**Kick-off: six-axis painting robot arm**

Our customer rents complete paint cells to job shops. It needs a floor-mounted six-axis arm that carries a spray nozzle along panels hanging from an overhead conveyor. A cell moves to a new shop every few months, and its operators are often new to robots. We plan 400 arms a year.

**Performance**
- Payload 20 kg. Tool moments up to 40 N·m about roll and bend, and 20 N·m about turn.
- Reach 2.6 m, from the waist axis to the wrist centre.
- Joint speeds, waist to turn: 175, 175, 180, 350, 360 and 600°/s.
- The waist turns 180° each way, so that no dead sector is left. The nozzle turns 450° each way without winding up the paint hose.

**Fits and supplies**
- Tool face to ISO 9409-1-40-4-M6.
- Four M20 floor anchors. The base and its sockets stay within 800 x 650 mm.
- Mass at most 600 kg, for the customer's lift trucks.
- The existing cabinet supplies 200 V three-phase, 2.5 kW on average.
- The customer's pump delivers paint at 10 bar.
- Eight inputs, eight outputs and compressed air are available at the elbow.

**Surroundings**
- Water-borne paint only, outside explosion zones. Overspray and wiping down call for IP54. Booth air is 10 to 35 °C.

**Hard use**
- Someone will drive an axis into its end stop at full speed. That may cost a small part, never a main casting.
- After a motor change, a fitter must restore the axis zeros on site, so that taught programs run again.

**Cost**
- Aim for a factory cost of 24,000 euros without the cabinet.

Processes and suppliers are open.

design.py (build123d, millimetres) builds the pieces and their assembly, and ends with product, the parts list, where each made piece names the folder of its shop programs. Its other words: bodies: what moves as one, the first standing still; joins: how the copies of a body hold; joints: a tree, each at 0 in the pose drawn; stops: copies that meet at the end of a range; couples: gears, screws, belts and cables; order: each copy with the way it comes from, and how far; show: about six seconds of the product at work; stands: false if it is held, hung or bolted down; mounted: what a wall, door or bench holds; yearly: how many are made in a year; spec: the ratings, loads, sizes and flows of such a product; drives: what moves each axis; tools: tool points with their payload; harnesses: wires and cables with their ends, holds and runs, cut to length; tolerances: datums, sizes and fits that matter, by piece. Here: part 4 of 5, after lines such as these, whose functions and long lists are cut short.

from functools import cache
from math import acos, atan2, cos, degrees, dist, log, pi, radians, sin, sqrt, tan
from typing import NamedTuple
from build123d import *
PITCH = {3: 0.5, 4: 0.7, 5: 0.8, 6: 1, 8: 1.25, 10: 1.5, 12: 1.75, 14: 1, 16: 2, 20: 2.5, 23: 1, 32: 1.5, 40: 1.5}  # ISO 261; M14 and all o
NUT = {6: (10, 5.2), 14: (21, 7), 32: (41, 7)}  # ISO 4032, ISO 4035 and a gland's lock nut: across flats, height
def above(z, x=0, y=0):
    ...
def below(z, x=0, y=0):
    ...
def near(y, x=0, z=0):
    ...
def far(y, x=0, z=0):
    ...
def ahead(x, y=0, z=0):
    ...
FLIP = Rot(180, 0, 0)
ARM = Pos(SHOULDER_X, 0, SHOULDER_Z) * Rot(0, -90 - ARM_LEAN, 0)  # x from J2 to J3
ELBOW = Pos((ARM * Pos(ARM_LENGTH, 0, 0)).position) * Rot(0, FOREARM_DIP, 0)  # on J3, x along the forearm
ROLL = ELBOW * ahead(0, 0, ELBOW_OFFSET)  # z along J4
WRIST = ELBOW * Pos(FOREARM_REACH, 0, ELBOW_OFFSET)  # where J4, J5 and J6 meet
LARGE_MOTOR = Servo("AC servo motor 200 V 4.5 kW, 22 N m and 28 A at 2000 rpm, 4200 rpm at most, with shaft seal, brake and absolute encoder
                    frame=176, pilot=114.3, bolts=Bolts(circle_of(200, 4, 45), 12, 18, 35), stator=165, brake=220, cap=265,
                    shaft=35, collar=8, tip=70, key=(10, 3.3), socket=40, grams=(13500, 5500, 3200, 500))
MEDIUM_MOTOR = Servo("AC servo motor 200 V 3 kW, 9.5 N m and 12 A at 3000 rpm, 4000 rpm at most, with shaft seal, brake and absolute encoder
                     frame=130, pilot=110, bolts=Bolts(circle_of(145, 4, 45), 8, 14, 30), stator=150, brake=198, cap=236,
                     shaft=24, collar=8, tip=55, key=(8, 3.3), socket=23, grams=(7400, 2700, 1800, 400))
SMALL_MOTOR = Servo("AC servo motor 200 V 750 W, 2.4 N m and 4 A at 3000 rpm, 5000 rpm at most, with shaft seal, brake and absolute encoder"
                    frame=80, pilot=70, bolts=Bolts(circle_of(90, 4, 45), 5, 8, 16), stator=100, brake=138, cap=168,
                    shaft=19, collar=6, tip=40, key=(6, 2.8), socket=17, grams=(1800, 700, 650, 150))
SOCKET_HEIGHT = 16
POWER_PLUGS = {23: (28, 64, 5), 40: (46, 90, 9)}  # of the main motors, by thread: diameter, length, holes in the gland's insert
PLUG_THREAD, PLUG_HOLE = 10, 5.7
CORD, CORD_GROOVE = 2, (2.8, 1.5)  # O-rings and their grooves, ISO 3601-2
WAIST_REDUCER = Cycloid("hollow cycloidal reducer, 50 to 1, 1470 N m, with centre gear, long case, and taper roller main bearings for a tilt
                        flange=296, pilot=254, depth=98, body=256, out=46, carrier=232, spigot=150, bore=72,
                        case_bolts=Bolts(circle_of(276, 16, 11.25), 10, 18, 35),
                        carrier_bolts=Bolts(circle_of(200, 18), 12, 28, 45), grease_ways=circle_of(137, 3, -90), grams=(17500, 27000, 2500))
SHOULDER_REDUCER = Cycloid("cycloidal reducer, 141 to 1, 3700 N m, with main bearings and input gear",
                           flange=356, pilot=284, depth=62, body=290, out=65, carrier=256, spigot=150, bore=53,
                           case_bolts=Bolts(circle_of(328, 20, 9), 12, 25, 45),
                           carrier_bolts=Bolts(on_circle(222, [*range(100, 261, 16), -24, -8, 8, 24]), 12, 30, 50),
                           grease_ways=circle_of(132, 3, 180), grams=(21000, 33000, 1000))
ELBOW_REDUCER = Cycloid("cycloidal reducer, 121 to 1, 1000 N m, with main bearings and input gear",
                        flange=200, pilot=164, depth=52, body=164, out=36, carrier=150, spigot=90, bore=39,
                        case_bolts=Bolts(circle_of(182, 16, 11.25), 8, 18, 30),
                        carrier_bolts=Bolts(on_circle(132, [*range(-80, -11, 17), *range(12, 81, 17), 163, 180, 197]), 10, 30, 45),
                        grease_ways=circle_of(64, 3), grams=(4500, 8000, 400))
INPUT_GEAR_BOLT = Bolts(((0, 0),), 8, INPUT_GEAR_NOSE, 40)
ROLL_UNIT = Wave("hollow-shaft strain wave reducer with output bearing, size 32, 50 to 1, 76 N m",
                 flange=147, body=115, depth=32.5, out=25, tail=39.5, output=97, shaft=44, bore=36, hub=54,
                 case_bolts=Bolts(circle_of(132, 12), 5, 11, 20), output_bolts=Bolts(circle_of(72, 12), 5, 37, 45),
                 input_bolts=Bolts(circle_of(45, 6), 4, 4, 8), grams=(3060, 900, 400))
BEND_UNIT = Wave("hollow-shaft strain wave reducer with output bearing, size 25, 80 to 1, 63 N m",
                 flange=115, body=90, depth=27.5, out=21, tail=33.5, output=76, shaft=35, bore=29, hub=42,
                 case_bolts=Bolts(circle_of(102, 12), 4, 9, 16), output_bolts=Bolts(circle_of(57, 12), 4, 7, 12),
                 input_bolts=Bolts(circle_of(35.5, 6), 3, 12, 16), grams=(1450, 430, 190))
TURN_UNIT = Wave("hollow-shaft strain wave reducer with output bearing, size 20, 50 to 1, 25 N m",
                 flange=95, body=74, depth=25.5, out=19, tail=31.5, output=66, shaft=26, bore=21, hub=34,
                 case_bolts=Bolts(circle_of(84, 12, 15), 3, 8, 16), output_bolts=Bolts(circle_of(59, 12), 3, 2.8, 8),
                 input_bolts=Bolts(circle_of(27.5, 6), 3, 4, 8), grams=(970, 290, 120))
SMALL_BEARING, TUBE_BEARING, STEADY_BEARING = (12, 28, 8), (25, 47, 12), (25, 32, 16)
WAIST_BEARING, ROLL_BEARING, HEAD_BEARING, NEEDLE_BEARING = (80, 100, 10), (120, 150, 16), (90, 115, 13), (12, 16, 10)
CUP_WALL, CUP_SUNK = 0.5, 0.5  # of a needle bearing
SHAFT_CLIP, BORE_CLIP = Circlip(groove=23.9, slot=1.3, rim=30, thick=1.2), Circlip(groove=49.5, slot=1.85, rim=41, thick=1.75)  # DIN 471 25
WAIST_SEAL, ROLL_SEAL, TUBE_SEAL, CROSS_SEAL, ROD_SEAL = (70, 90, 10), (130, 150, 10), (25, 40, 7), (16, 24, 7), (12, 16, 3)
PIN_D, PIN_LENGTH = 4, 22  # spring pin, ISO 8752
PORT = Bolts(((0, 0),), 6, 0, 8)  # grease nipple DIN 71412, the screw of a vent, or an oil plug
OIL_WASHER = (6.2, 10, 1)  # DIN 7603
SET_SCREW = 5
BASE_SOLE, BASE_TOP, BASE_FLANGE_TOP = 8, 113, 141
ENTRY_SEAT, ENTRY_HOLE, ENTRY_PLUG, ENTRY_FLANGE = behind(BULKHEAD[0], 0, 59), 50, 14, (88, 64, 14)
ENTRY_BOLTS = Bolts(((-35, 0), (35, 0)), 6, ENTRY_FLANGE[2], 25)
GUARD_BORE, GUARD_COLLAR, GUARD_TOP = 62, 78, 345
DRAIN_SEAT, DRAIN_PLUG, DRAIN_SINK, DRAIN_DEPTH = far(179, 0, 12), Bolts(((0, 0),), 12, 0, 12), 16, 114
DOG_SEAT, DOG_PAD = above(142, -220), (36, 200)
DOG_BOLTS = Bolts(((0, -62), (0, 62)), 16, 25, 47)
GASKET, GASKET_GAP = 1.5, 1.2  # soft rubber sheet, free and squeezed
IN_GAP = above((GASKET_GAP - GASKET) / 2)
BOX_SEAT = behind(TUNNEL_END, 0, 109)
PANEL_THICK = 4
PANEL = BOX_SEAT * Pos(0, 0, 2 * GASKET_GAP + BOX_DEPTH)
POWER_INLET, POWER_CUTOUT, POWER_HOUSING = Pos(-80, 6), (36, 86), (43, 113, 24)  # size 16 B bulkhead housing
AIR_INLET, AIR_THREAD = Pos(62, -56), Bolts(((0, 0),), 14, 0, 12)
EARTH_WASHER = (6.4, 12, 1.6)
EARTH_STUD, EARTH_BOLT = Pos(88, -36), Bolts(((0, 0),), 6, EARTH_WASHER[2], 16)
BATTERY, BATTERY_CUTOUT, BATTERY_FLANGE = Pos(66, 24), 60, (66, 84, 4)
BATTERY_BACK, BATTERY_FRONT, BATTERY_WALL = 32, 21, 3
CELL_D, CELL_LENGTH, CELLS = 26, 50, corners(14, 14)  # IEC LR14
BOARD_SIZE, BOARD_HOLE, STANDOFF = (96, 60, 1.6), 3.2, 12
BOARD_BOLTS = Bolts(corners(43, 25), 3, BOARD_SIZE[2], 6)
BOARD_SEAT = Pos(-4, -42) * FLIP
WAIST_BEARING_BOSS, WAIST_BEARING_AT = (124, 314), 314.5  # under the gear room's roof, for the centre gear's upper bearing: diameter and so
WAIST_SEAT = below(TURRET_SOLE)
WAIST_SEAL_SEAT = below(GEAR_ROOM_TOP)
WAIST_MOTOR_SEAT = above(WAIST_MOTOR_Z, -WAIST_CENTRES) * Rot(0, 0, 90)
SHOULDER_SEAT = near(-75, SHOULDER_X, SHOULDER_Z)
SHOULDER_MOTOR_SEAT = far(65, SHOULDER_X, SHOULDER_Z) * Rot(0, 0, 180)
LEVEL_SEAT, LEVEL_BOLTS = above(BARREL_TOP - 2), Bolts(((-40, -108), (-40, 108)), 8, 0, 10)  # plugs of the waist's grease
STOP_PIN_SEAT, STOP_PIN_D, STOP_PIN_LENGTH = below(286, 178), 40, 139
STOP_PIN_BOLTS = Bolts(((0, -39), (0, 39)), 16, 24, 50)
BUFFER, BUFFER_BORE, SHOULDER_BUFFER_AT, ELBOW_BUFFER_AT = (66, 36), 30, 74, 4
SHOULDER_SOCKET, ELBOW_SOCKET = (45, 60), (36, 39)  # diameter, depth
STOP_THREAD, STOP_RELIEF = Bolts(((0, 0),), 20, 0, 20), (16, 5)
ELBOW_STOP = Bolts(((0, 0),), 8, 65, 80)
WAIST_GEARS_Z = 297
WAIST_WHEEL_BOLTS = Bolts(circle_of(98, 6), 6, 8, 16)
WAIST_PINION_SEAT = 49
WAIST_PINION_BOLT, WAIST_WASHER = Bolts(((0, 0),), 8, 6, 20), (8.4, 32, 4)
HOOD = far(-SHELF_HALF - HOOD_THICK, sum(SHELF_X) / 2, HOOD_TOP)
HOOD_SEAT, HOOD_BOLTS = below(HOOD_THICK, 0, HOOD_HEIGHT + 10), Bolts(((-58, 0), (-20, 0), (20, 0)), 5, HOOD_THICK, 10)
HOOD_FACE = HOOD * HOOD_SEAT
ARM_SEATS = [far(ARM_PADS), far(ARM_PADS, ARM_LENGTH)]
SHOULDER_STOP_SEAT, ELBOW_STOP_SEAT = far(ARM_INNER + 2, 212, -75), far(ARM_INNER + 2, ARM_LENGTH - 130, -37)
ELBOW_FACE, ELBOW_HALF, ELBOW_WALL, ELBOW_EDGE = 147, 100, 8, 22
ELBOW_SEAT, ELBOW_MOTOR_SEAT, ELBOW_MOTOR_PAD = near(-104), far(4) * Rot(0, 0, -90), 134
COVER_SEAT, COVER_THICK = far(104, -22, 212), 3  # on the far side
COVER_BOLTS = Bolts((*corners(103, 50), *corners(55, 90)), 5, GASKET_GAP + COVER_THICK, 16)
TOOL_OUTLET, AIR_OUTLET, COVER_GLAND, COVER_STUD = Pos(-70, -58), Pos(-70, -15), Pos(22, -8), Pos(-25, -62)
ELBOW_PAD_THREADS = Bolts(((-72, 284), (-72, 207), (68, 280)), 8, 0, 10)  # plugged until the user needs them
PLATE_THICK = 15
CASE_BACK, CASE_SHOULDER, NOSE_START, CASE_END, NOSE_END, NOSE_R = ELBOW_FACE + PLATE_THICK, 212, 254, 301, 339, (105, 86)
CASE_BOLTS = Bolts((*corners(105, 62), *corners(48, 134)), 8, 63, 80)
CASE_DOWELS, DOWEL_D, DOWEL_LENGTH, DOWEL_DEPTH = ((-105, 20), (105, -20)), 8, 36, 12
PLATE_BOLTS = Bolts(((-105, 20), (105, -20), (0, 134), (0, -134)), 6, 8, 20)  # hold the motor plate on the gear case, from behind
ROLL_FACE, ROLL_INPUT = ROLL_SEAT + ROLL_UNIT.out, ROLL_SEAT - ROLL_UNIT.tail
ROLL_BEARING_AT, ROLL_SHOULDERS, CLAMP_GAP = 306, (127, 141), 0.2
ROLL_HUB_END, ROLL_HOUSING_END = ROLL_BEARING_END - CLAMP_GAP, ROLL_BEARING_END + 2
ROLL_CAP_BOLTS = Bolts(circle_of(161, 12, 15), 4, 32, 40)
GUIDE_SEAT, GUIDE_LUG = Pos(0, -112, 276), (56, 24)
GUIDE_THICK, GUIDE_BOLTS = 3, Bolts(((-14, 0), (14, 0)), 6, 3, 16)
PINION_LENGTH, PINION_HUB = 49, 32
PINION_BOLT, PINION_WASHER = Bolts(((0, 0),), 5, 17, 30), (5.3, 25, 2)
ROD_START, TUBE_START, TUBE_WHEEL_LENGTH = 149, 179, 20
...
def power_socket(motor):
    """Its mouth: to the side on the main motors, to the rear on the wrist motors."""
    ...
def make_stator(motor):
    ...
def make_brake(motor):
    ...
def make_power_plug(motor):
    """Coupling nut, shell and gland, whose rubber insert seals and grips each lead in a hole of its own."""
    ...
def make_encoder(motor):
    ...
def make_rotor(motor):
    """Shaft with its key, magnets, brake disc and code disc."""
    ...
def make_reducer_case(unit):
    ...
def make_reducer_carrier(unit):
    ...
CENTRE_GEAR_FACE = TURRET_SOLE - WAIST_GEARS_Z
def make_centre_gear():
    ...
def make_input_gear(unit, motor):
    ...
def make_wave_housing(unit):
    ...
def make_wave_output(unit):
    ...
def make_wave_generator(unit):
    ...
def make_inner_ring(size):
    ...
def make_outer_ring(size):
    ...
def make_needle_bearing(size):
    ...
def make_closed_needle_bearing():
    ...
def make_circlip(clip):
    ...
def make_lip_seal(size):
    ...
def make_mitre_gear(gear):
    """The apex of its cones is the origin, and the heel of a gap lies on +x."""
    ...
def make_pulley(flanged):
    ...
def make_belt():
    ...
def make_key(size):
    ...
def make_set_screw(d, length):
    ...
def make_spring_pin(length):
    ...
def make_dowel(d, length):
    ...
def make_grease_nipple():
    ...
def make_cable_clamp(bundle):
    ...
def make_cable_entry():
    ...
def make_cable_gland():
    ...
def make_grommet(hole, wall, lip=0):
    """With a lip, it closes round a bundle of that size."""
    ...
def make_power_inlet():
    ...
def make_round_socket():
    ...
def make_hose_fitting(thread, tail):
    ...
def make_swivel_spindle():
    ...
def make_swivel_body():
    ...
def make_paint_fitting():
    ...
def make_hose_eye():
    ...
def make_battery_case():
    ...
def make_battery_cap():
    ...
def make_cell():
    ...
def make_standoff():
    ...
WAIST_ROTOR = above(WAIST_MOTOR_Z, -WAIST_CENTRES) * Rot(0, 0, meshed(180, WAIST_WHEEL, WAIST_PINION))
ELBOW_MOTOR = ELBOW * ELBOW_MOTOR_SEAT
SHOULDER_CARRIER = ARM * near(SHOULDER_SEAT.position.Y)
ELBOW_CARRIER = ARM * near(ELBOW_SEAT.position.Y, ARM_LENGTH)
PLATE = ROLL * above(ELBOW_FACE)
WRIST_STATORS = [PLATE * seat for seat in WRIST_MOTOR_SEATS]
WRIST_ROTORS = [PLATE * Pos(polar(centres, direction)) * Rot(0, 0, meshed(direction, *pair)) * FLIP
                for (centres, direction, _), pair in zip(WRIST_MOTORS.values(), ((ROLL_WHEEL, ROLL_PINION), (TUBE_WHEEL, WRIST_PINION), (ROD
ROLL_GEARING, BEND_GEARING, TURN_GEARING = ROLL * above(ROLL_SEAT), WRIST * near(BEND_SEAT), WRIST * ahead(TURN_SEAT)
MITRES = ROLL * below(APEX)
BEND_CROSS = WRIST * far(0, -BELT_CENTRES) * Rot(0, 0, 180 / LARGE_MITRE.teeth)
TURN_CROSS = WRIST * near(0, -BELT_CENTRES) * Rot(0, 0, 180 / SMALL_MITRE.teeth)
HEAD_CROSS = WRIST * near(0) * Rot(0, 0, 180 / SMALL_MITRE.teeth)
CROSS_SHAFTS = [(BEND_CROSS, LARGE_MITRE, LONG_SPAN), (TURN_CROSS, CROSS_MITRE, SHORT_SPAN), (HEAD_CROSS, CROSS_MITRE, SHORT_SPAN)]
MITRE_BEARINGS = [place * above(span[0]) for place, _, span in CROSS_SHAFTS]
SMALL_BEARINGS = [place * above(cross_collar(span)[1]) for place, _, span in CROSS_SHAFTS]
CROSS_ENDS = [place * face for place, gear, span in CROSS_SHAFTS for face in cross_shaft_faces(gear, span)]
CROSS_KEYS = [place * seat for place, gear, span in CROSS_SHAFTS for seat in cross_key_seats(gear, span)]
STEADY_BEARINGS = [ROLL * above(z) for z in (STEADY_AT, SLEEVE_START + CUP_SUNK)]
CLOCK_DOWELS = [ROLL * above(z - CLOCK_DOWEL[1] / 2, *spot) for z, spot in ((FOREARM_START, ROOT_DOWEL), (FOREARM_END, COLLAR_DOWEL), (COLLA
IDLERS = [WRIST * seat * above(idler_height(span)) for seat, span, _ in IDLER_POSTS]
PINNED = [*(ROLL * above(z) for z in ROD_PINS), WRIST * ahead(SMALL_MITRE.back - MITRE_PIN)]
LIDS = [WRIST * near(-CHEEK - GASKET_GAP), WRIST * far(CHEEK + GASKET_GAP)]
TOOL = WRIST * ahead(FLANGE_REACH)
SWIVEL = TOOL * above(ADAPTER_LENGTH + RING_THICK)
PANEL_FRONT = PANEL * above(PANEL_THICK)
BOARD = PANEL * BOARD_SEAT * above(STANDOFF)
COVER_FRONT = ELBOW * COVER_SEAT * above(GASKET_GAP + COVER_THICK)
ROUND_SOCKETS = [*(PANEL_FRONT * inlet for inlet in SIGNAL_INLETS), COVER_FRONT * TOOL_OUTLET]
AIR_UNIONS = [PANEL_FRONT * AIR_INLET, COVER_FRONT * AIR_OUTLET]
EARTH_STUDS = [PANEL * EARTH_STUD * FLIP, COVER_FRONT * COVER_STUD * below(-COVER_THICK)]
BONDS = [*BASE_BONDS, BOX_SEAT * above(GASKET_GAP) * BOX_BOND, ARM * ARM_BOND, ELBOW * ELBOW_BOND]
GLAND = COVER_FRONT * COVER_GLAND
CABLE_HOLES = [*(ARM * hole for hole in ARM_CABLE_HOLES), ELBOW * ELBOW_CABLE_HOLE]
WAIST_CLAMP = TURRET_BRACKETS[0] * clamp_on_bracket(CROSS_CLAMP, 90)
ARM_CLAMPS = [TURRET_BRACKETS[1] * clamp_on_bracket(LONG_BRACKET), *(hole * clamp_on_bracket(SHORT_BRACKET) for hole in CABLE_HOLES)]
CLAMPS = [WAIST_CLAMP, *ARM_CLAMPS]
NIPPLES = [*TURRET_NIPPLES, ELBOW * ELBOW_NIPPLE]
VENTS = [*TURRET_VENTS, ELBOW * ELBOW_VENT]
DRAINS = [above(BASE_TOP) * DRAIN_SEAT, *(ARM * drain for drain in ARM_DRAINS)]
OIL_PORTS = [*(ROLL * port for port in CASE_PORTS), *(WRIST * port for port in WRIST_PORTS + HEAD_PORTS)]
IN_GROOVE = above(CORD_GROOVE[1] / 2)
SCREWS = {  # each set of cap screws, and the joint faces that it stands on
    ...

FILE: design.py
    "Entry screw": (ENTRY_BOLTS, [ENTRY_SEAT]),
    "Stop pin screw": (STOP_PIN_BOLTS, [STOP_PIN_SEAT]),
    "Waist case screw": (WAIST_REDUCER.case_bolts, [WAIST_SEAT]),
    "Waist carrier screw": (WAIST_REDUCER.carrier_bolts, [below(BASE_FLANGE_TOP)]),
    "Waist wheel screw": (WAIST_WHEEL_BOLTS, [above(WAIST_GEARS_Z)]),
    "Waist pinion screw": (WAIST_PINION_BOLT, [WAIST_ROTOR * below(-MEDIUM_MOTOR.tip)]),
    "Medium motor screw": (MEDIUM_MOTOR.bolts, [WAIST_MOTOR_SEAT, ELBOW_MOTOR]),
    "Large motor screw": (LARGE_MOTOR.bolts, [SHOULDER_MOTOR_SEAT]),
    "Small motor screw": (SMALL_MOTOR.bolts, WRIST_STATORS),
    "Input gear screw": (INPUT_GEAR_BOLT, [SHOULDER_MOTOR_SEAT * below(-LARGE_MOTOR.tip), ELBOW_MOTOR * below(-MEDIUM_MOTOR.tip)]),
    "Hood screw": (HOOD_BOLTS, [HOOD_FACE]),
    "Shoulder case screw": (SHOULDER_REDUCER.case_bolts, [SHOULDER_SEAT]),
    "Shoulder carrier screw": (SHOULDER_REDUCER.carrier_bolts, [ARM * ARM_SEATS[0] * FLIP]),
    "Elbow stop screw": (ELBOW_STOP, [ARM * ELBOW_STOP_SEAT * above(-ELBOW_SOCKET[1])]),
    "Elbow case screw": (ELBOW_REDUCER.case_bolts, [ELBOW * ELBOW_SEAT]),
    "Elbow carrier screw": (ELBOW_REDUCER.carrier_bolts, [ARM * ARM_SEATS[1] * FLIP]),
    "Cover screw": (COVER_BOLTS, [ELBOW * COVER_SEAT]),
    "Gear case screw": (CASE_BOLTS, [PLATE]),
    "Motor plate screw": (PLATE_BOLTS, [ROLL * below(CASE_BACK)]),
    "Guide screw": (GUIDE_BOLTS, [ROLL * GUIDE_SEAT]),
    "Pinion screw": (PINION_BOLT, [rotor * below(-SMALL_MOTOR.tip) for rotor in WRIST_ROTORS]),
    "Roll unit screw": (ROLL_UNIT.case_bolts, [ROLL_GEARING]),
    "Roll wheel screw": (ROLL_UNIT.input_bolts, [ROLL * below(ROLL_INPUT)]),
    "Roll hub screw": (ROLL_UNIT.output_bolts, [ROLL * above(ROLL_FACE)]),
    "Roll cap screw": (ROLL_CAP_BOLTS, [ROLL * above(CASE_END)]),
    "Roll flange screw": (ROLL_FLANGE_BOLTS, [ROLL * above(ROLL_HUB_END)]),
    "Forearm screw": (ROOT_BOLTS, [ROLL * above(FOREARM_START)]),
    "Collar screw": (COLLAR_BOLTS, [ROLL * above(FOREARM_END)]),
    "Wrist screw": (WRIST_BOLTS, [ROLL * below(COLLAR_END)]),
    "Bend unit screw": (BEND_UNIT.case_bolts, [WRIST * far(BEND_FLANGE)]),
    "Bend pulley screw": (BEND_UNIT.input_bolts, [BEND_GEARING * below(-BEND_UNIT.tail)]),
    "Head screw": (BEND_UNIT.output_bolts, [WRIST * near(BEND_FACE)]),
    "Long cartridge screw": (LONG_CARTRIDGE_BOLTS, [WRIST * far(CHEEK, -BELT_CENTRES)]),
    "Short cartridge screw": (SHORT_CARTRIDGE_BOLTS, [WRIST * near(-CHEEK, -BELT_CENTRES)]),
    "Cross shaft screw": (END_BOLT, CROSS_ENDS),
    "Long idler screw": (LONG_IDLER_BOLT, [WRIST * IDLER_POSTS[0][0]]),
    "Short idler screw": (SHORT_IDLER_BOLT, [WRIST * IDLER_POSTS[1][0]]),
    "Trunnion screw": (TRUNNION_BOLTS, [WRIST * near(-HEAD_HALF)]),
    "Wrist cover screw": (LID_BOLTS, LIDS),
    "Turn unit screw": (TURN_UNIT_BOLTS, [TURN_GEARING]),
    "Stay screw": (STAY_BOLTS, [TURN_GEARING]),
    "Turn hub screw": (TURN_UNIT.input_bolts, [TURN_GEARING * below(-TURN_UNIT.tail)]),
    "Tool flange screw": (TURN_UNIT.output_bolts, [WRIST * ahead(TURN_FACE)]),
    "Tool screw": (TOOL_BOLTS, [TOOL]),
    "Bracket screw": (BRACKET_BOLTS, TURRET_BRACKETS + CABLE_HOLES),
    "Clamp screw": (CLAMP_BOLTS, CLAMPS),
}


def placed(piece, places):
    return [place * piece for place in places]


def screws(name):
    bolts, faces = SCREWS[name]
    return placed(make_screw(bolts.d, bolts.length), [face * Pos(x, y, bolts.grip) for face in faces for x, y in bolts.spots])


if __name__ == "__main__":
    medium_motors = [WAIST_MOTOR_SEAT, ELBOW_MOTOR]
    wrist_pinions = [rotor * below(-SMALL_MOTOR.collar) for rotor in WRIST_ROTORS]
    assembly = Compound(children=[
        Location() * make_base(),  # Base-1
        above(BASE_TOP) * make_base_flange(),  # Base flange-1
        above(BASE_TOP) * make_guard_tube(),  # Guard tube-1
        *placed(make_guard_liner(), [below(BASE_TOP), above(GUARD_TOP)]),  # Guard liner
        *placed(make_set_screw(DRAIN_PLUG.d, DRAIN_PLUG.length), DRAINS),  # Drain plug
        ENTRY_SEAT * make_cable_entry(),  # Cable entry-1
        DOG_SEAT * make_stop_dog(),  # Stop dog-1
        *placed(make_shoulder_screw(), [DOG_SEAT * Pos(x, y, DOG_BOLTS.grip) for x, y in DOG_BOLTS.spots]),  # Dog screw
        *placed(make_box_gasket(), [face * IN_GAP for face in (BOX_SEAT, PANEL * above(-GASKET_GAP))]),  # Box gasket
        BOX_SEAT * above(GASKET_GAP) * make_connector_box(),  # Connector box-1
        PANEL * make_connector_plate(),  # Connector plate-1
        PANEL_FRONT * POWER_INLET * make_power_inlet(),  # Power inlet-1
        *placed(make_round_socket(), ROUND_SOCKETS),  # Signal socket
        *placed(make_hose_fitting(AIR_THREAD, SOCKET_HEIGHT), AIR_UNIONS),  # Air union
        *placed(make_nut(AIR_THREAD.d), [place * below(-thick) for place, thick in zip(AIR_UNIONS, (PANEL_THICK, COVER_THICK))]),  # Union nut
        *placed(ring(*EARTH_WASHER), EARTH_STUDS + BONDS),  # Earth washer
        *placed(make_nut(EARTH_BOLT.d), [PANEL_FRONT * EARTH_STUD, COVER_FRONT * COVER_STUD]),  # Earth nut
        PANEL_FRONT * BATTERY * make_battery_case(),  # Battery case-1
        PANEL_FRONT * BATTERY * make_battery_cap(),  # Battery cap-1
        *placed(make_cell(), [PANEL_FRONT * BATTERY * (above(BATTERY_FRONT - CELL_LENGTH, x, y) if x == y else below(BATTERY_FRONT, x, y)) for x, y in CELLS]),  # Cell
        *placed(make_standoff(), [PANEL * BOARD_SEAT * Pos(spot) for spot in BOARD_BOLTS.spots]),  # Standoff
        BOARD * make_encoder_board(),  # Encoder board-1

        Location() * make_turret(),  # Turret-1
        WAIST_SEAT * make_reducer_case(WAIST_REDUCER),  # Waist reducer case-1
        WAIST_SEAT * make_reducer_carrier(WAIST_REDUCER),  # Waist reducer carrier-1
        WAIST_SEAT * make_centre_gear(),  # Waist centre gear-1
        above(WAIST_BEARING_AT) * make_outer_ring(WAIST_BEARING),  # Waist bearing outer ring-1
        above(WAIST_BEARING_AT) * make_inner_ring(WAIST_BEARING),  # Waist bearing inner ring-1
        WAIST_SEAT * IN_GROOVE * make_o_ring(WAIST_REDUCER.pilot + 5),  # Waist case ring-1
        above(BASE_FLANGE_TOP) * IN_GROOVE * make_o_ring(WAIST_REDUCER.spigot + 10),  # Waist carrier ring-1
        WAIST_SEAL_SEAT * above(-WAIST_SEAL[2]) * make_lip_seal(WAIST_SEAL),  # Waist seal-1
        above(WAIST_GEARS_Z) * make_waist_wheel(),  # Waist wheel-1
        WAIST_ROTOR * below(-MEDIUM_MOTOR.collar) * make_waist_pinion(),  # Waist pinion-1
        WAIST_ROTOR * below(-MEDIUM_MOTOR.collar - WAIST_PINION_SEAT) * ring(*WAIST_WASHER),  # Waist pinion washer-1
        *placed(make_stator(MEDIUM_MOTOR), medium_motors),  # Medium motor stator
        *placed(make_brake(MEDIUM_MOTOR), medium_motors),  # Medium motor brake
        *placed(make_encoder(MEDIUM_MOTOR), medium_motors),  # Medium motor encoder
        *placed(make_power_plug(MEDIUM_MOTOR), [seat * power_socket(MEDIUM_MOTOR) for seat in medium_motors]),  # Medium power plug
        *placed(make_rotor(MEDIUM_MOTOR), [WAIST_ROTOR, ELBOW_MOTOR]),  # Medium motor rotor
        *placed(make_o_ring(motor_ring(MEDIUM_MOTOR)), [seat * IN_GROOVE for seat in medium_motors]),  # Medium motor ring
        HOOD * make_motor_hood(),  # Motor hood-1
        *placed(make_set_screw(LEVEL_BOLTS.d, LEVEL_BOLTS.length), [LEVEL_SEAT * Pos(spot) for spot in LEVEL_BOLTS.spots]),  # Level plug
        STOP_PIN_SEAT * make_stop_pin(),  # Stop pin-1

        SHOULDER_SEAT * make_reducer_case(SHOULDER_REDUCER),  # Shoulder reducer case-1
        SHOULDER_CARRIER * make_reducer_carrier(SHOULDER_REDUCER),  # Shoulder reducer carrier-1
        SHOULDER_MOTOR_SEAT * below(-LARGE_MOTOR.collar) * make_input_gear(SHOULDER_REDUCER, LARGE_MOTOR),  # Shoulder input gear-1
        SHOULDER_SEAT * IN_GROOVE * make_o_ring(SHOULDER_REDUCER.pilot + 5),  # Shoulder case ring-1
        ARM * ARM_SEATS[0] * IN_GROOVE * make_o_ring(SHOULDER_REDUCER.spigot + 10),  # Shoulder carrier ring-1
        SHOULDER_MOTOR_SEAT * make_stator(LARGE_MOTOR),  # Large motor stator-1
        SHOULDER_MOTOR_SEAT * make_brake(LARGE_MOTOR),  # Large motor brake-1
        SHOULDER_MOTOR_SEAT * make_encoder(LARGE_MOTOR),  # Large motor encoder-1
        SHOULDER_MOTOR_SEAT * power_socket(LARGE_MOTOR) * make_power_plug(LARGE_MOTOR),  # Large power plug-1
        SHOULDER_MOTOR_SEAT * make_rotor(LARGE_MOTOR),  # Large motor rotor-1
        SHOULDER_MOTOR_SEAT * IN_GROOVE * make_o_ring(motor_ring(LARGE_MOTOR)),  # Large motor ring-1
        ARM * make_lower_arm(),  # Lower arm-1
        ARM * SHOULDER_STOP_SEAT * make_shoulder_stop(),  # Shoulder stop-1
        ARM * ELBOW_STOP_SEAT * make_elbow_stop(),  # Elbow stop-1
        *placed(make_stop_buffer(), [ARM * SHOULDER_STOP_SEAT * above(SHOULDER_BUFFER_AT), ARM * ELBOW_STOP_SEAT * above(ELBOW_BUFFER_AT)]),  # Stop buffer

        ELBOW * make_elbow_housing(),  # Elbow housing-1
        ELBOW * ELBOW_SEAT * make_reducer_case(ELBOW_REDUCER),  # Elbow reducer case-1
        ELBOW_CARRIER * make_reducer_carrier(ELBOW_REDUCER),  # Elbow reducer carrier-1
        ELBOW_MOTOR * below(-MEDIUM_MOTOR.collar) * make_input_gear(ELBOW_REDUCER, MEDIUM_MOTOR),  # Elbow input gear-1
        ELBOW * ELBOW_SEAT * IN_GROOVE * make_o_ring(ELBOW_REDUCER.pilot + 5),  # Elbow case ring-1
        ARM * ARM_SEATS[1] * IN_GROOVE * make_o_ring(ELBOW_REDUCER.spigot + 10),  # Elbow carrier ring-1
        ELBOW * COVER_SEAT * IN_GAP * make_cover_gasket(),  # Cover gasket-1
        ELBOW * COVER_SEAT * above(GASKET_GAP) * make_elbow_cover(),  # Elbow cover-1
        *placed(make_set_screw(ELBOW_PAD_THREADS.d, ELBOW_WALL), [ELBOW * near(-ELBOW_HALF, *spot) for spot in ELBOW_PAD_THREADS.spots]),  # Pad plug

        PLATE * make_motor_plate(),  # Motor plate-1
        PLATE * make_closed_needle_bearing(),  # Closed needle bearing-1
        *placed(make_dowel(DOWEL_D, DOWEL_LENGTH), [PLATE * Pos(x, y, (PLATE_THICK - DOWEL_LENGTH) / 2) for x, y in CASE_DOWELS]),  # Case dowel
        ROLL * make_gear_case(),  # Gear case-1
        ROLL * GUIDE_SEAT * make_hose_guide(),  # Hose guide-1
        *placed(make_stator(SMALL_MOTOR), WRIST_STATORS),  # Small motor stator
        *placed(make_brake(SMALL_MOTOR), WRIST_STATORS),  # Small motor brake
        *placed(make_encoder(SMALL_MOTOR), WRIST_STATORS),  # Small motor encoder
        *placed(make_rotor(SMALL_MOTOR), WRIST_ROTORS),  # Small motor rotor
        *placed(make_o_ring(motor_ring(SMALL_MOTOR)), [seat * IN_GROOVE for seat in WRIST_STATORS]),  # Small motor ring
        wrist_pinions[0] * make_roll_pinion(),  # Roll pinion-1
        *placed(make_wrist_pinion(), [wrist_pinions[1] * below(PINION_LENGTH), wrist_pinions[2]]),  # Wrist pinion
        *placed(ring(*PINION_WASHER), [place * above(PINION_LENGTH) for place in wrist_pinions]),  # Pinion washer
        ROLL * above(ROLL_INPUT) * make_roll_wheel(),  # Roll wheel-1
        ROLL * above(TUBE_START) * make_tube_wheel(),  # Tube wheel-1
        ROLL * above(ROD_WHEEL_AT) * make_rod_wheel(),  # Rod wheel-1
        ROLL_GEARING * make_wave_housing(ROLL_UNIT),  # Roll unit housing-1
        ROLL_GEARING * make_wave_output(ROLL_UNIT),  # Roll unit output-1
        ROLL_GEARING * make_wave_generator(ROLL_UNIT),  # Roll wave generator-1
        ROLL * above(ROLL_BEARING_AT) * make_outer_ring(ROLL_BEARING),  # Roll bearing outer ring-1
        ROLL * above(ROLL_BEARING_AT) * make_inner_ring(ROLL_BEARING),  # Roll bearing inner ring-1
        ROLL * make_roll_bearing_housing(),  # Roll bearing housing-1
        ROLL * make_roll_cap(),  # Roll cap-1
        ROLL * below(NOSE_END) * make_lip_seal(ROLL_SEAL),  # Roll seal-1

        ROLL * make_roll_hub(),  # Roll hub-1

        ROLL * above(ROLL_HUB_COLLAR[1]) * make_roll_spacer(),  # Roll spacer-1
        ROLL * make_roll_flange(),  # Roll flange-1
        ROLL * make_forearm(),  # Forearm-1
        ROLL * make_collar(),  # Collar-1
        ROLL * make_drive_tube(),  # Drive tube-1
        ROLL * make_drive_rod(),  # Drive rod-1
        *placed(ring(*ROD_BUSH), [ROLL * end * above(-BUSH_DEPTH) for end, _ in TUBE_ENDS]),  # Rod bush
        *placed(make_lip_seal(ROD_SEAL), [ROLL * side(TUBE_END - NEEDLE_DEPTH - ROD_SEAL[2]) for side in (below, above)]),  # Rod seal
        ROLL * above(ROD_WHEEL_AT + ROD_WHEEL.end) * ring(*ROD_SHIM),  # Rod shim-1
        *placed(ring(*THRUST_WASHER), [ROLL * below(TUBE_START - ROD_END_PLAY), ROLL * above(TUBE_END)]),  # Thrust washer
        ROLL * make_steady_sleeve(),  # Steady sleeve-1
        *placed(make_dowel(*CLOCK_DOWEL), CLOCK_DOWELS),  # Forearm dowel
        *placed(make_needle_bearing(NEEDLE_BEARING), [ROLL * above(TUBE_START + CUP_SUNK), ROLL * below(TUBE_END - CUP_SUNK)]),  # Needle bearing
        *placed(make_key(TUBE_KEY), [ROLL * seat for seat in TUBE_KEY_SEATS]),  # Tube key
        ROLL * ahead(TUBE_D / 2 - TUBE_KEY_SUNK + TUBE_KEY[1] + SET_SCREW, 0, SET_SCREW_AT) * make_set_screw(SET_SCREW, SET_SCREW),  # Set screw-1
        *placed(make_needle_bearing(STEADY_BEARING), STEADY_BEARINGS),  # Steady bearing
        ROLL * SHAFT_CLIP_SEAT * make_circlip(SHAFT_CLIP),  # Shaft circlip-1
        ROLL * BORE_CLIP_SEAT * make_circlip(BORE_CLIP),  # Bore circlip-1
        ROLL * above(TUBE_BEARING_AT) * make_outer_ring(TUBE_BEARING),  # Tube bearing outer ring-1
        ROLL * above(TUBE_BEARING_AT) * make_inner_ring(TUBE_BEARING),  # Tube bearing inner ring-1
        *placed(make_lip_seal(TUBE_SEAL), [ROLL * above(TUBE_SEAL_AT), ROLL * below(HUB_SEAL_END)]),  # Tube seal

        WRIST * make_wrist_housing(),  # Wrist housing-1
        MITRES * make_mitre_gear(TUBE_MITRE),  # Tube mitre gear-1
        BEND_CROSS * make_mitre_gear(LARGE_MITRE),  # Large mitre gear-1
        *placed(make_mitre_gear(SMALL_MITRE), [MITRES, WRIST * ahead(0)]),  # Small mitre gear
        *placed(make_mitre_gear(CROSS_MITRE), [TURN_CROSS, HEAD_CROSS]),  # Cross mitre gear
        BEND_CROSS * make_long_cross_shaft(),  # Long cross shaft-1
        *placed(make_short_cross_shaft(), [TURN_CROSS, HEAD_CROSS]),  # Short cross shaft
        WRIST * far(0, -BELT_CENTRES) * make_long_cartridge(),  # Long cartridge-1
        WRIST * near(0, -BELT_CENTRES) * make_short_cartridge(),  # Short cartridge-1
        *placed(make_outer_ring(SMALL_BEARING), SMALL_BEARINGS),  # Small bearing outer ring
        *placed(make_inner_ring(SMALL_BEARING), SMALL_BEARINGS),  # Small bearing inner ring
        *placed(make_outer_ring(SMALL_BEARING), MITRE_BEARINGS),  # Mitre bearing outer ring
        *placed(make_inner_ring(SMALL_BEARING), MITRE_BEARINGS),  # Mitre bearing inner ring
        *placed(make_lip_seal(CROSS_SEAL), [place * below(cross_seal_back(span)) for place, _, span in CROSS_SHAFTS]),  # Cross shaft seal
        *placed(make_gear_spacer(), [place * above(gear.back + MESH_SHIM[2]) for place, gear, _ in CROSS_SHAFTS]),  # Gear spacer
        *placed(ring(*MESH_SHIM), [place * above(gear.back) for place, gear, _ in CROSS_SHAFTS]),  # Mesh shim
        *placed(make_key(CROSS_KEY), CROSS_KEYS),  # Cross shaft key
        *placed(ring(*END_WASHER), [end * above(END_GAP) for end in CROSS_ENDS]),  # Cross shaft washer
        *placed(ring(*SHIM), [place * above(span[1]) for place, _, span in CROSS_SHAFTS]),  # Shim
        *placed(make_pulley(True), [place * above(span[1] + SHIM[2]) for place, _, span in CROSS_SHAFTS[:2]]),  # Pulley
        HEAD_CROSS * above(SHORT_SPAN[1] + SHIM[2]) * make_pulley(False),  # Plain pulley-1
        WRIST * IDLER_POSTS[0][0] * make_long_idler_post(),  # Long idler post-1
        WRIST * IDLER_POSTS[1][0] * make_short_idler_post(),  # Short idler post-1
        *placed(make_outer_ring(IDLER_BEARING), IDLERS),  # Idler bearing outer ring
        *placed(make_inner_ring(IDLER_BEARING), IDLERS),  # Idler bearing inner ring
        *placed(make_circlip(IDLER_CLIP), [idler * above(IDLER_BEARING[2]) for idler in IDLERS]),  # Idler circlip
        *placed(make_spring_pin(PIN_LENGTH), [place * ahead(-PIN_LENGTH / 2) for place in PINNED]),  # Spring pin
        *placed(make_belt(), [WRIST * far(y, -BELT_CENTRES / 2) for y in (LONG_SPAN[1] + BELT_PLANE, -SHORT_SPAN[1] - BELT_PLANE)]),  # Belt
        BEND_GEARING * below(-BEND_UNIT.tail) * make_bend_pulley(),  # Bend pulley-1
        BEND_GEARING * make_wave_housing(BEND_UNIT),  # Bend unit housing-1
        BEND_GEARING * make_wave_output(BEND_UNIT),  # Bend unit output-1
        BEND_GEARING * make_wave_generator(BEND_UNIT),  # Bend wave generator-1
        *placed(make_wrist_gasket(), [place * above(-GASKET_GAP) * IN_GAP for place in LIDS]),  # Wrist gasket
        LIDS[0] * make_near_wrist_cover(),  # Near wrist cover-1
        LIDS[0] * LID_PLUG_SEAT * make_set_screw(LID_PLUG.d, LID_PLUG.length),  # Cover plug-1
        LIDS[1] * make_far_wrist_cover(),  # Far wrist cover-1

        WRIST * make_head(),  # Head-1
        WRIST * near(0) * make_trunnion(),  # Trunnion-1
        WRIST * near(-HEAD_BEARING_AT) * make_outer_ring(HEAD_BEARING),  # Head bearing outer ring-1
        WRIST * near(-HEAD_BEARING_AT) * make_inner_ring(HEAD_BEARING),  # Head bearing inner ring-1
        WRIST * ahead(0) * make_turn_hub(),  # Turn hub-1
        TURN_GEARING * make_wave_housing(TURN_UNIT),  # Turn unit housing-1
        TURN_GEARING * make_wave_output(TURN_UNIT),  # Turn unit output-1
        TURN_GEARING * make_wave_generator(TURN_UNIT),  # Turn wave generator-1
        WRIST * ahead(TURN_FACE) * make_tool_flange(),  # Tool flange-1
        TOOL * Pos(*TOOL_PIN, -TOOL_PIN_LENGTH / 2) * make_dowel(TOOL_PIN_D, TOOL_PIN_LENGTH),  # Tool dowel-1
        TOOL * make_nozzle_holder(),  # Nozzle holder-1
        TOOL * above(ADAPTER_LENGTH) * make_nozzle_ring(),  # Nozzle ring-1
        SWIVEL * make_swivel_spindle(),  # Swivel spindle-1
        SWIVEL * make_swivel_body(),  # Swivel body-1
        WRIST * ahead(STAY_AT) * make_swivel_stay(),  # Swivel stay-1
        SWIVEL * above(SWIVEL_LENGTH) * spun(NOZZLE),  # Spray nozzle-1
        SWIVEL * below(SWIVEL_LENGTH) * IN_GROOVE * make_o_ring(NOZZLE_SEAL),  # Nozzle seal-1
        SWIVEL * PAINT_INLET * ring(*PAINT_WASHER),  # Paint washer-1
        SWIVEL * PAINT_INLET * above(PAINT_PORT.grip) * make_paint_fitting(),  # Paint fitting-1
        ROLL * EYE_SEAT * make_hose_eye(),  # Hose eye-1

        TURRET_BRACKETS[0] * make_waist_bracket(),  # Waist bracket-1
        TURRET_BRACKETS[1] * make_long_bracket(),  # Long bracket-1
        *placed(make_short_bracket(), CABLE_HOLES),  # Short bracket
        *placed(make_clinch_nut(), [place * below(-BRACKET_THICK, x, y) for place in CLAMPS for x, y in CLAMP_BOLTS.spots]),  # Clinch nut
        WAIST_CLAMP * make_cable_clamp(WAIST_BUNDLE),  # Waist cable clamp-1
        *placed(make_cable_clamp(ARM_BUNDLE), ARM_CLAMPS),  # Arm cable clamp
        *placed(make_grommet(GROMMET_HOLE, GROMMET_WALL), CABLE_HOLES[:2]),  # Grommet
        CABLE_HOLES[2] * make_grommet(GROMMET_HOLE, GROMMET_WALL, ARM_BUNDLE + 1),  # Elbow grommet-1
        GLAND * make_cable_gland(),  # Cable gland-1
        GLAND * below(-COVER_THICK) * make_nut(GLAND_THREAD.d),  # Gland nut-1
        *placed(make_grease_nipple(), NIPPLES),  # Grease nipple
        *placed(make_screw(PORT.d, PORT.length), VENTS),  # Vent screw
        *placed(ring(*OIL_WASHER), OIL_PORTS),  # Oil plug washer
        *placed(make_screw(PORT.d, PORT.length), [port * above(OIL_WASHER[2]) for port in OIL_PORTS]),  # Oil plug

        *screws("Base screw"),  # Base screw
        *screws("Box screw"),  # Box screw
        *screws("Power inlet screw"),  # Power inlet screw
        *screws("Socket screw"),  # Socket screw
        *screws("Battery screw"),  # Battery screw
        *screws("Board screw"),  # Board screw
        *screws("Earth screw"),  # Earth screw
        *screws("Bond screw"),  # Bond screw
        *screws("Entry screw"),  # Entry screw
        *screws("Stop pin screw"),  # Stop pin screw
        *screws("Waist case screw"),  # Waist case screw
        *screws("Waist carrier screw"),  # Waist carrier screw
        *screws("Waist wheel screw"),  # Waist wheel screw
        *screws("Waist pinion screw"),  # Waist pinion screw
        *screws("Medium motor screw"),  # Medium motor screw
        *screws("Large motor screw"),  # Large motor screw
        *screws("Small motor screw"),  # Small motor screw
        *screws("Input gear screw"),  # Input gear screw
        *screws("Hood screw"),  # Hood screw
        *screws("Shoulder case screw"),  # Shoulder case screw
        *screws("Shoulder carrier screw"),  # Shoulder carrier screw
        *screws("Elbow stop screw"),  # Elbow stop screw
        *screws("Elbow case screw"),  # Elbow case screw
        *screws("Elbow carrier screw"),  # Elbow carrier screw
        *screws("Cover screw"),  # Cover screw
        *screws("Gear case screw"),  # Gear case screw
        *screws("Motor plate screw"),  # Motor plate screw
        *screws("Guide screw"),  # Guide screw
        *screws("Pinion screw"),  # Pinion screw
        *screws("Roll unit screw"),  # Roll unit screw
        *screws("Roll wheel screw"),  # Roll wheel screw
        *screws("Roll hub screw"),  # Roll hub screw
        *screws("Roll cap screw"),  # Roll cap screw
        *screws("Roll flange screw"),  # Roll flange screw
        *screws("Forearm screw"),  # Forearm screw
        *screws("Collar screw"),  # Collar screw
        *screws("Wrist screw"),  # Wrist screw
        *screws("Bend unit screw"),  # Bend unit screw
        *screws("Bend pulley screw"),  # Bend pulley screw
        *screws("Head screw"),  # Head screw
        *screws("Long cartridge screw"),  # Long cartridge screw
        *screws("Short cartridge screw"),  # Short cartridge screw
        *screws("Cross shaft screw"),  # Cross shaft screw
        *screws("Long idler screw"),  # Long idler screw
        *screws("Short idler screw"),  # Short idler screw
        *screws("Trunnion screw"),  # Trunnion screw
        *screws("Wrist cover screw"),  # Wrist cover screw
        *screws("Turn unit screw"),  # Turn unit screw
        *screws("Stay screw"),  # Stay screw
        *screws("Turn hub screw"),  # Turn hub screw
        *screws("Tool flange screw"),  # Tool flange screw
        *screws("Tool screw"),  # Tool screw
        *screws("Bracket screw"),  # Bracket screw
        *screws("Clamp screw"),  # Clamp screw
    ])

# ============================================ Product ============================================

YELLOW, GREY = "#c2c424 paint", "#c2c2be paint"
GEAR_STEEL, CAST_ALLOY, BAR_ALLOY = "alloy steel 42CrMo4", "aluminium A356", "aluminium 6061-T6"


def point(place):
    return [round(v, 3) for v in place.position]


def way(place, axis=(0, 0, 1)):
    return [round(v, 6) for v in (place * Pos(axis)).position - place.position]


def minus(direction):
    return [-v for v in direction]


def one(*names):
    return [f"{name}-1" for name in names]


def some(name, *numbers):
    return [f"{name}-{k}" for k in numbers]


def screw_set(name, *faces):
    """The copies of a set of screws: on all its joint faces, or on those counted."""
    bolts, all_faces = SCREWS[name]
    count = len(bolts.spots)
    return [f"{name}-{(face - 1) * count + k + 1}" for face in faces or range(1, len(all_faces) + 1) for k in range(count)]


def screw_sets(*names):
    return [copy for name in names for copy in screw_set(f"{name} screw")]


def clinch_nuts(*brackets):
    return [copy for k in brackets for copy in some("Clinch nut", 2 * k - 1, 2 * k)]


def motor_case(size, k):
    return [f"{size} motor {part}-{k}" for part in ("stator", "brake", "encoder")]


def bearing(name, k=1):
    return [f"{name} bearing {side} ring-{k}" for side in ("outer", "inner")]


def made(material, finish, *names):
    return {name: {"folder": name.lower().replace(" ", "_"), "material": material, "finish": finish} for name in names}


def bought(name, material, finish, grams, *threads):
    return {"bought": name, "material": material, "finish": finish, "grams": grams, "threads": list(threads)}


def thread(d, start, end, spot=(0, 0), male=False):
    return {"male": male, "d": d, "pitch": PITCH[d], "from": [*spot, start], "to": [*spot, end]}


def threads(bolts, face, direction):
    return [thread(bolts.d, face, face + direction * bolts.thread, spot) for spot in bolts.spots]


def o_ring_piece(mean):
    return {"bought": f"ORING {mean - CORD}x{CORD}", "material": "rubber NBR"}


def motor_pieces(size, motor):
    d, depth = shaft_thread(motor)
    return {f"{size} motor stator": bought(motor.rating, "steel", "black paint", motor.grams[0]),
            f"{size} motor rotor": bought(motor.rating, "steel", "bright steel", motor.grams[1], thread(d, -motor.tip, depth - motor.tip)),
            f"{size} motor brake": bought(motor.rating, "steel", "black paint", motor.grams[2]),
            f"{size} motor encoder": bought(motor.rating, "plastic", "#b8281e plastic", motor.grams[3]),
            f"{size} motor ring": o_ring_piece(motor_ring(motor))}


def reducer_pieces(joint, unit, gear="input gear", *gear_threads):
    return {f"{joint} reducer case": bought(unit.rating, "alloy steel", "blackened steel", unit.grams[0]),
            f"{joint} reducer carrier": bought(unit.rating, "alloy steel", "bright steel", unit.grams[1], *threads(unit.carrier_bolts, unit.out, -1)),
            f"{joint} {gear}": bought(unit.rating, "hardened steel", "bright steel", unit.grams[2], *gear_threads),
            f"{joint} case ring": o_ring_piece(unit.pilot + 5),
            f"{joint} carrier ring": o_ring_piece(unit.spigot + 10)}


def wave_pieces(joint, unit):
    return {f"{joint} unit housing": bought(unit.rating, "alloy steel", "blackened steel", unit.grams[0]),
            f"{joint} unit output": bought(unit.rating, "bearing steel", "bright steel", unit.grams[1], *threads(unit.output_bolts, unit.out, -1)),
            f"{joint} wave generator": bought(unit.rating, "alloy steel", "bright steel", unit.grams[2], *threads(unit.input_bolts, -unit.tail, 1))}


def seal_piece(size, grams, rubber="NBR"):
    return bought("rotary shaft seal {} x {} x {}, type A, ".format(*size) + rubber.lower(), f"rubber {rubber}", "black rubber", grams)


def mitre_piece(gear, grams):  # stock gears, as the shop has no bevel gear generator
    hand = "right" if gear.hand > 0 else "left"
    return bought(f"spiral mitre bevel gear, module {MITRE_MODULE}, {gear.teeth} teeth, {hand}-hand, bore {gear.bore}, case-hardened, teeth ground", "hardened steel", "bright steel", grams)


def plug_piece(motor, grams):
    name = f"M{motor.socket} power plug, 6 pins, 630 V, IP67, with a {POWER_PLUGS[motor.socket][2]}-hole sealing insert for leads of 5 to 6 mm in its gland"
    return bought(name, "brass", "nickel", grams, thread(motor.socket, -PLUG_THREAD, 0))


# All have C3 clearance. Those beside the mitre gears are open and run in their oil; the others have two rubbing seals.
BALL_BEARINGS = {"Small": "BEARING 6001", "Mitre": "BEARING 6001", "Tube": "BEARING 6005", "Idler": "BEARING 6003"}
# The crossed rollers in the nose take two thirds of the forearm's tilt off the J4 unit's own bearing.
THIN_BEARINGS = {"Waist": ("deep groove ball bearing 61816 C3, {} x {} x {}, open", WAIST_BEARING, (95, 55)),
                 "Roll": ("crossed roller bearing {} x {} x {}, one-piece rings, preloaded", ROLL_BEARING, (480, 240)),
                 "Head": ("thin section ball bearing {} x {} x {}, sealed, C3", HEAD_BEARING, (180, 100))}
PAINT_SWIVEL = "rotary union for paint, 20 bar, ball bearings and PTFE seals, side inlet M10, spindle M20 male to M14 x 1 female"
BATTERY_BOX = "panel battery case for 4 C cells, 6 V, with contacts, leads and cap"

pieces = {
    **made("cast iron", GREY, "Base", "Base flange"),
    **made("ductile iron", YELLOW, "Turret", "Lower arm"),
    **made(CAST_ALLOY, YELLOW, "Elbow housing", "Gear case"),
    **made(CAST_ALLOY, GREY, "Connector box", "Forearm", "Wrist housing", "Head", "Near wrist cover", "Far wrist cover"),
    # The shop cannot grind flanks, so the spur gears are never quenched: they are cut from bar tempered to 30 HRC, and finish-hobbed last,
    # on their ground bores, to ISO 1328 grade 7. The heat treater then gas-nitrides them, which does not warp them
    **made(GEAR_STEEL, "bright steel", "Waist wheel", "Waist pinion", "Roll pinion", "Wrist pinion", "Roll wheel", "Tube wheel", "Rod wheel"),
    **made("steel C45", "bright steel", "Guard tube", "Roll hub", "Roll spacer", "Gear spacer", "Turn hub", "Long idler post", "Short idler post", "Long cross shaft", "Short cross shaft"),
    **made("steel C45", "zinc steel", "Roll flange", "Roll cap"),
    **made("steel C45", YELLOW, "Roll bearing housing"),
    **made("stainless steel 304", "stainless steel", "Swivel stay"),
    **made("structural steel S355", YELLOW, "Stop pin", "Shoulder stop"),
    **made("alloy steel 42CrMo4", "blackened steel", "Stop dog", "Elbow stop"),
    **made("steel C45", "blackened steel", "Tool flange"),
    **made("bearing steel 100Cr6", "bright steel", "Drive tube", "Drive rod"),
    **made("structural steel S355", YELLOW, "Motor hood", "Hose guide"),
    **made("mild steel S235", YELLOW, "Elbow cover", "Waist bracket", "Long bracket", "Short bracket"),
    **made("mild steel S235", GREY, "Connector plate"),
    **made(BAR_ALLOY, YELLOW, "Motor plate", "Nozzle holder"),
    **made(BAR_ALLOY, GREY, "Collar"),
    **made(BAR_ALLOY, "aluminium", "Steady sleeve", "Long cartridge", "Short cartridge", "Trunnion", "Bend pulley", "Nozzle ring"),
    **made("acetal (POM)", "black plastic", "Guard liner"),
    **made("TPU", "black rubber", "Stop buffer"),
    **made("rubber NBR", "black rubber", "Box gasket", "Cover gasket", "Wrist gasket"),
    **made("FR4", "green", "Encoder board"),
    **motor_pieces("Large", LARGE_MOTOR), **motor_pieces("Medium", MEDIUM_MOTOR), **motor_pieces("Small", SMALL_MOTOR),
    **reducer_pieces("Waist", WAIST_REDUCER, "centre gear", *threads(WAIST_WHEEL_BOLTS, CENTRE_GEAR_FACE, 1)),
    **reducer_pieces("Shoulder", SHOULDER_REDUCER), **reducer_pieces("Elbow", ELBOW_REDUCER),
    **wave_pieces("Roll", ROLL_UNIT), **wave_pieces("Bend", BEND_UNIT), **wave_pieces("Turn", TURN_UNIT),
    **{f"{name} bearing {side} ring": {"bought": size} for name, size in BALL_BEARINGS.items() for side in ("outer", "inner")},
    **{f"{name} bearing {side} ring": bought(kind.format(*size), "bearing steel", "bright steel", grams)
       for name, (kind, size, masses) in THIN_BEARINGS.items() for side, grams in zip(("outer", "inner"), masses)},
    "Needle bearing": bought("needle bearing HK1210, 12 x 16 x 10", "bearing steel", "bright steel", 5),
    "Closed needle bearing": bought("closed needle bearing BK1210, 12 x 16 x 10", "bearing steel", "bright steel", 5),
    "Steady bearing": bought("needle bearing HK2516-2RS, 25 x 32 x 16, sealed and greased", "bearing steel", "bright steel", 27),
    "Rod bush": bought("sintered bronze bush 12 x 15 x 20, oil-soaked", "sintered bronze", "bronze", 8),
    "Shaft circlip": {**bought("shaft circlip DIN 471 25 x 1.2, groove 23.9 x 1.3", "spring steel", "blackened steel", 2), "flexible": True},
    "Bore circlip": {**bought("bore circlip DIN 472 47 x 1.75, groove 49.5 x 1.85", "spring steel", "blackened steel", 6.5), "flexible": True},
    "Idler circlip": {**bought("shaft circlip DIN 471 17 x 1, groove 16.2 x 1.1", "spring steel", "blackened steel", 0.8), "flexible": True},
    "Waist seal": seal_piece(WAIST_SEAL, 35), "Roll seal": seal_piece(ROLL_SEAL, 90), "Tube seal": seal_piece(TUBE_SEAL, 8, "FKM"), "Cross shaft seal": seal_piece(CROSS_SEAL, 3, "FKM"),
    "Rod seal": bought("shaft seal for drawn cup bearings, G 12 x 16 x 3", "rubber NBR", "black rubber", 0.6),
    "Tube mitre gear": mitre_piece(TUBE_MITRE, 160), "Large mitre gear": mitre_piece(LARGE_MITRE, 95),
    "Small mitre gear": mitre_piece(SMALL_MITRE, 45), "Cross mitre gear": mitre_piece(CROSS_MITRE, 45),
    "Pulley": bought("timing pulley round-tooth 5 mm, 32 teeth, for a 9 wide belt, bore 12 with keyway", "aluminium", "aluminium", 70),
    "Plain pulley": bought("timing pulley round-tooth 5 mm, 32 teeth, no flanges, for a 9 wide belt, bore 12 with keyway", "aluminium", "aluminium", 65),
    "Belt": {**bought("timing belt round-tooth 5 mm, 9 wide, endless, 445 long, 89 teeth", "rubber", "black rubber", 13), "flexible": True},
    "Shim": bought("shim ring DIN 988 12 x 17 x 1", "steel", "bright steel", 1),
    "Spring pin": bought(f"spring pin ISO 8752 {PIN_D} x {PIN_LENGTH}", "spring steel", "blackened steel", 1.4),
    "Rod shim": bought("shim ring DIN 988 12 x 18 x 0.5", "steel", "bright steel", 0.5),
    "Mesh shim": bought("shim ring DIN 988 12 x 18 x 0.5", "steel", "bright steel", 0.5),
    "Thrust washer": bought("plain thrust washer 12 x 24 x 1.5, oil-soaked", "sintered bronze", "bronze", 3.5),
    "Tube key": bought("parallel key DIN 6885-3 A 8 x 5 x 14", "steel C45", "bright steel", 4),
    "Cross shaft key": bought("parallel key DIN 6885 A 4 x 4 x 10", "steel C45", "bright steel", 1.2),
    "Cross shaft washer": bought("shaft end washer 4.3 x 16 x 2", "hardened steel", "blackened steel", 3),
    "Set screw": {"bought": f"ISO4026 M{SET_SCREW}x{SET_SCREW}"},
    "Level plug": {"bought": f"ISO4026 M{LEVEL_BOLTS.d}x{LEVEL_BOLTS.length}"},
    "Drain plug": {"bought": f"ISO4026 M{DRAIN_PLUG.d}x{DRAIN_PLUG.length}"},
    "Pad plug": {"bought": f"ISO4026 M{ELBOW_PAD_THREADS.d}x{ELBOW_WALL}"},
    "Cover plug": {"bought": f"ISO4026 M{LID_PLUG.d}x{LID_PLUG.length}"},
    "Forearm dowel": {"bought": "ISO2338 {}x{}".format(*CLOCK_DOWEL)},
    "Case dowel": {"bought": f"ISO2338 {DOWEL_D}x{DOWEL_LENGTH}"},
    "Tool dowel": {"bought": f"ISO2338 {TOOL_PIN_D}x{TOOL_PIN_LENGTH}"},
    "Earth washer": {"bought": "ISO7089 M6"},
    "Earth nut": {"bought": "ISO4032 M6"},
    "Union nut": {"bought": "ISO4035 M14x1"},  # the fine-thread nut that comes with the union
    "Clinch nut": {"bought": "CLINCH M6"},
    "Waist pinion washer": bought("shaft end washer 8.4 x 32 x 4", "hardened steel", "blackened steel", 24),
    "Pinion washer": bought("shaft end washer 5.3 x 25 x 2", "hardened steel", "blackened steel", 7),
    "Dog screw": bought("shoulder screw ISO 7379 20 x 25, M16", "alloy steel", "blackened steel", 160, thread(DOG_BOLTS.d, -DOG_BOLTS.grip, -DOG_BOLTS.length, male=True)),
    "Grease nipple": bought("grease nipple DIN 71412 A M6", "steel", "zinc steel", 3, thread(PORT.d, 0, -5.5, male=True)),
    "Vent screw": {"bought": f"ISO4762 M{PORT.d}x{PORT.length}"},
    "Oil plug": {"bought": f"ISO4762 M{PORT.d}x{PORT.length}"},
    "Oil plug washer": bought("flat sealing ring DIN 7603 6 x 10 x 1, aluminium, for M6", "aluminium", "aluminium", 0.15),
    "Medium power plug": plug_piece(MEDIUM_MOTOR, 130), "Large power plug": plug_piece(LARGE_MOTOR, 420),
    "Power inlet": bought("heavy-duty connector, bulkhead housing 16 B with its gasket, crimp modules of 32 pins for 16 A and 4 for 40 A, two earth terminals, 500 V", "aluminium", "grey paint", 250),
    "Signal socket": bought("M23 flange socket, 19 pins, IP67", "brass", "nickel", 45),
    "Air union": bought("push-in bulkhead union for 6 mm hose, M14 x 1", "brass", "nickel", 30, thread(AIR_THREAD.d, 0, -AIR_THREAD.length, male=True)),

    "Swivel spindle": bought(PAINT_SWIVEL, "stainless steel", "blackened steel", 145, thread(SWIVEL_THREAD.d, 0, -SWIVEL_THREAD.length, male=True), *threads(NOZZLE_THREAD, SWIVEL_LENGTH, -1)),
    "Swivel body": bought(PAINT_SWIVEL, "stainless steel", "blackened steel", 120),
    "Paint fitting": bought("standpipe hose fitting, M10 male, 10 x 52 pipe, 6 mm bore", "stainless steel", "stainless steel", 28, thread(PAINT_PORT.d, 0, -PAINT_PORT.length, male=True)),
    "Paint washer": bought("flat sealing ring DIN 7603 10 x 14 x 1, copper, for M10", "copper", "copper", 0.6),
    "Hose eye": bought("eye bolt DIN 580 M8", "steel", "zinc steel", 60, thread(EYE_THREAD.d, 0, -EYE_THREAD.length, male=True)),
    "Nozzle seal": {**o_ring_piece(NOZZLE_SEAL), "material": "rubber FKM"},
    "Spray nozzle": bought("flat fan spray nozzle with drip-stop valve, M14 x 1", "stainless steel", "blackened steel", 165, thread(NOZZLE_THREAD.d, 0, NOZZLE[0][1], male=True)),
    "Battery case": bought(BATTERY_BOX, "ABS", "grey plastic", 100),
    "Battery cap": bought(BATTERY_BOX, "ABS", "#c2c2be plastic", 30),
    "Cell": bought("alkaline cell LR14 (C), 1.5 V", "steel", "dark grey paint", 68),
    "Standoff": bought(f"hexagon standoff M3 x {STANDOFF}, male-female", "brass", "nickel", 2.5, thread(3, 0, -PANEL_THICK, male=True), thread(3, STANDOFF, STANDOFF - 7)),
    "Waist cable clamp": bought(f"two-piece cable clamp, {WAIST_BUNDLE} mm", "PP", "black plastic", 55),
    "Arm cable clamp": bought(f"two-piece cable clamp, {ARM_BUNDLE} mm", "PP", "black plastic", 62),
    "Grommet": bought(f"rubber grommet for a {GROMMET_HOLE} hole in a {GROMMET_WALL} wall", "rubber", "black rubber", 8),
    "Elbow grommet": bought(f"split rubber grommet for a {GROMMET_HOLE} hole in a {GROMMET_WALL} wall, whose membrane seals on each cable, IP54", "rubber", "black rubber", 10),
    "Cable entry": bought(f"split flanged cable entry for a {ENTRY_HOLE} hole, with a rubber insert that grips and seals each cable, IP65", "PA6", "black plastic", 80),
    "Cable gland": bought("cable gland M32 x 1.5 with a six-hole insert, nylon, IP68", "PA6", "black plastic", 30, thread(GLAND_THREAD.d, 0, -GLAND_THREAD.length, male=True)),
    "Gland nut": bought("lock nut M32 x 1.5, nylon", "PA6", "black plastic", 5, thread(GLAND_THREAD.d, 0, NUT[GLAND_THREAD.d][1])),
    **{name: {"bought": f"ISO4762 M{bolts.d}x{bolts.length}"} for name, (bolts, _) in SCREWS.items()},
}
for painted in ("Waist case screw", "Shoulder carrier screw", "Elbow carrier screw", "Hood screw", "Stop pin screw"):
    pieces[painted]["finish"] = YELLOW
for name, mouth, d, length, male in (("Shoulder stop", above(-SHOULDER_SOCKET[1]), STOP_THREAD.d, STOP_THREAD.length, True),
                                     ("Lower arm", SHOULDER_STOP_SEAT * above(-SHOULDER_SOCKET[1]), STOP_THREAD.d, STOP_THREAD.thread, False),
                                     ("Swivel body", PAINT_INLET, PAINT_PORT.d, PAINT_PORT.length, False),
                                     ("Medium motor brake", power_socket(MEDIUM_MOTOR), MEDIUM_MOTOR.socket, PLUG_THREAD + 2, True),
                                     ("Large motor brake", power_socket(LARGE_MOTOR), LARGE_MOTOR.socket, PLUG_THREAD + 2, True),
                                     ("Tube mitre gear", SET_SCREW_MOUTH, SET_SCREW, (TUBE_MITRE.hub - TUBE_D) / 2 - TUBE_KEYWAY[1], False)):
    pieces[name]["threads"] = [{"male": male, "d": d, "pitch": PITCH[d], "from": point(mouth), "to": point(mouth * above(-length))}]

CROSS_PIECES = [("Long cross shaft-1", "Large mitre gear-1", "Long cartridge-1"), ("Short cross shaft-1", "Cross mitre gear-1", "Short cartridge-1"),
                ("Short cross shaft-2", "Cross mitre gear-2", "Trunnion-1")]
PULLEYS = ["Pulley-1", "Pulley-2", "Plain pulley-1"]
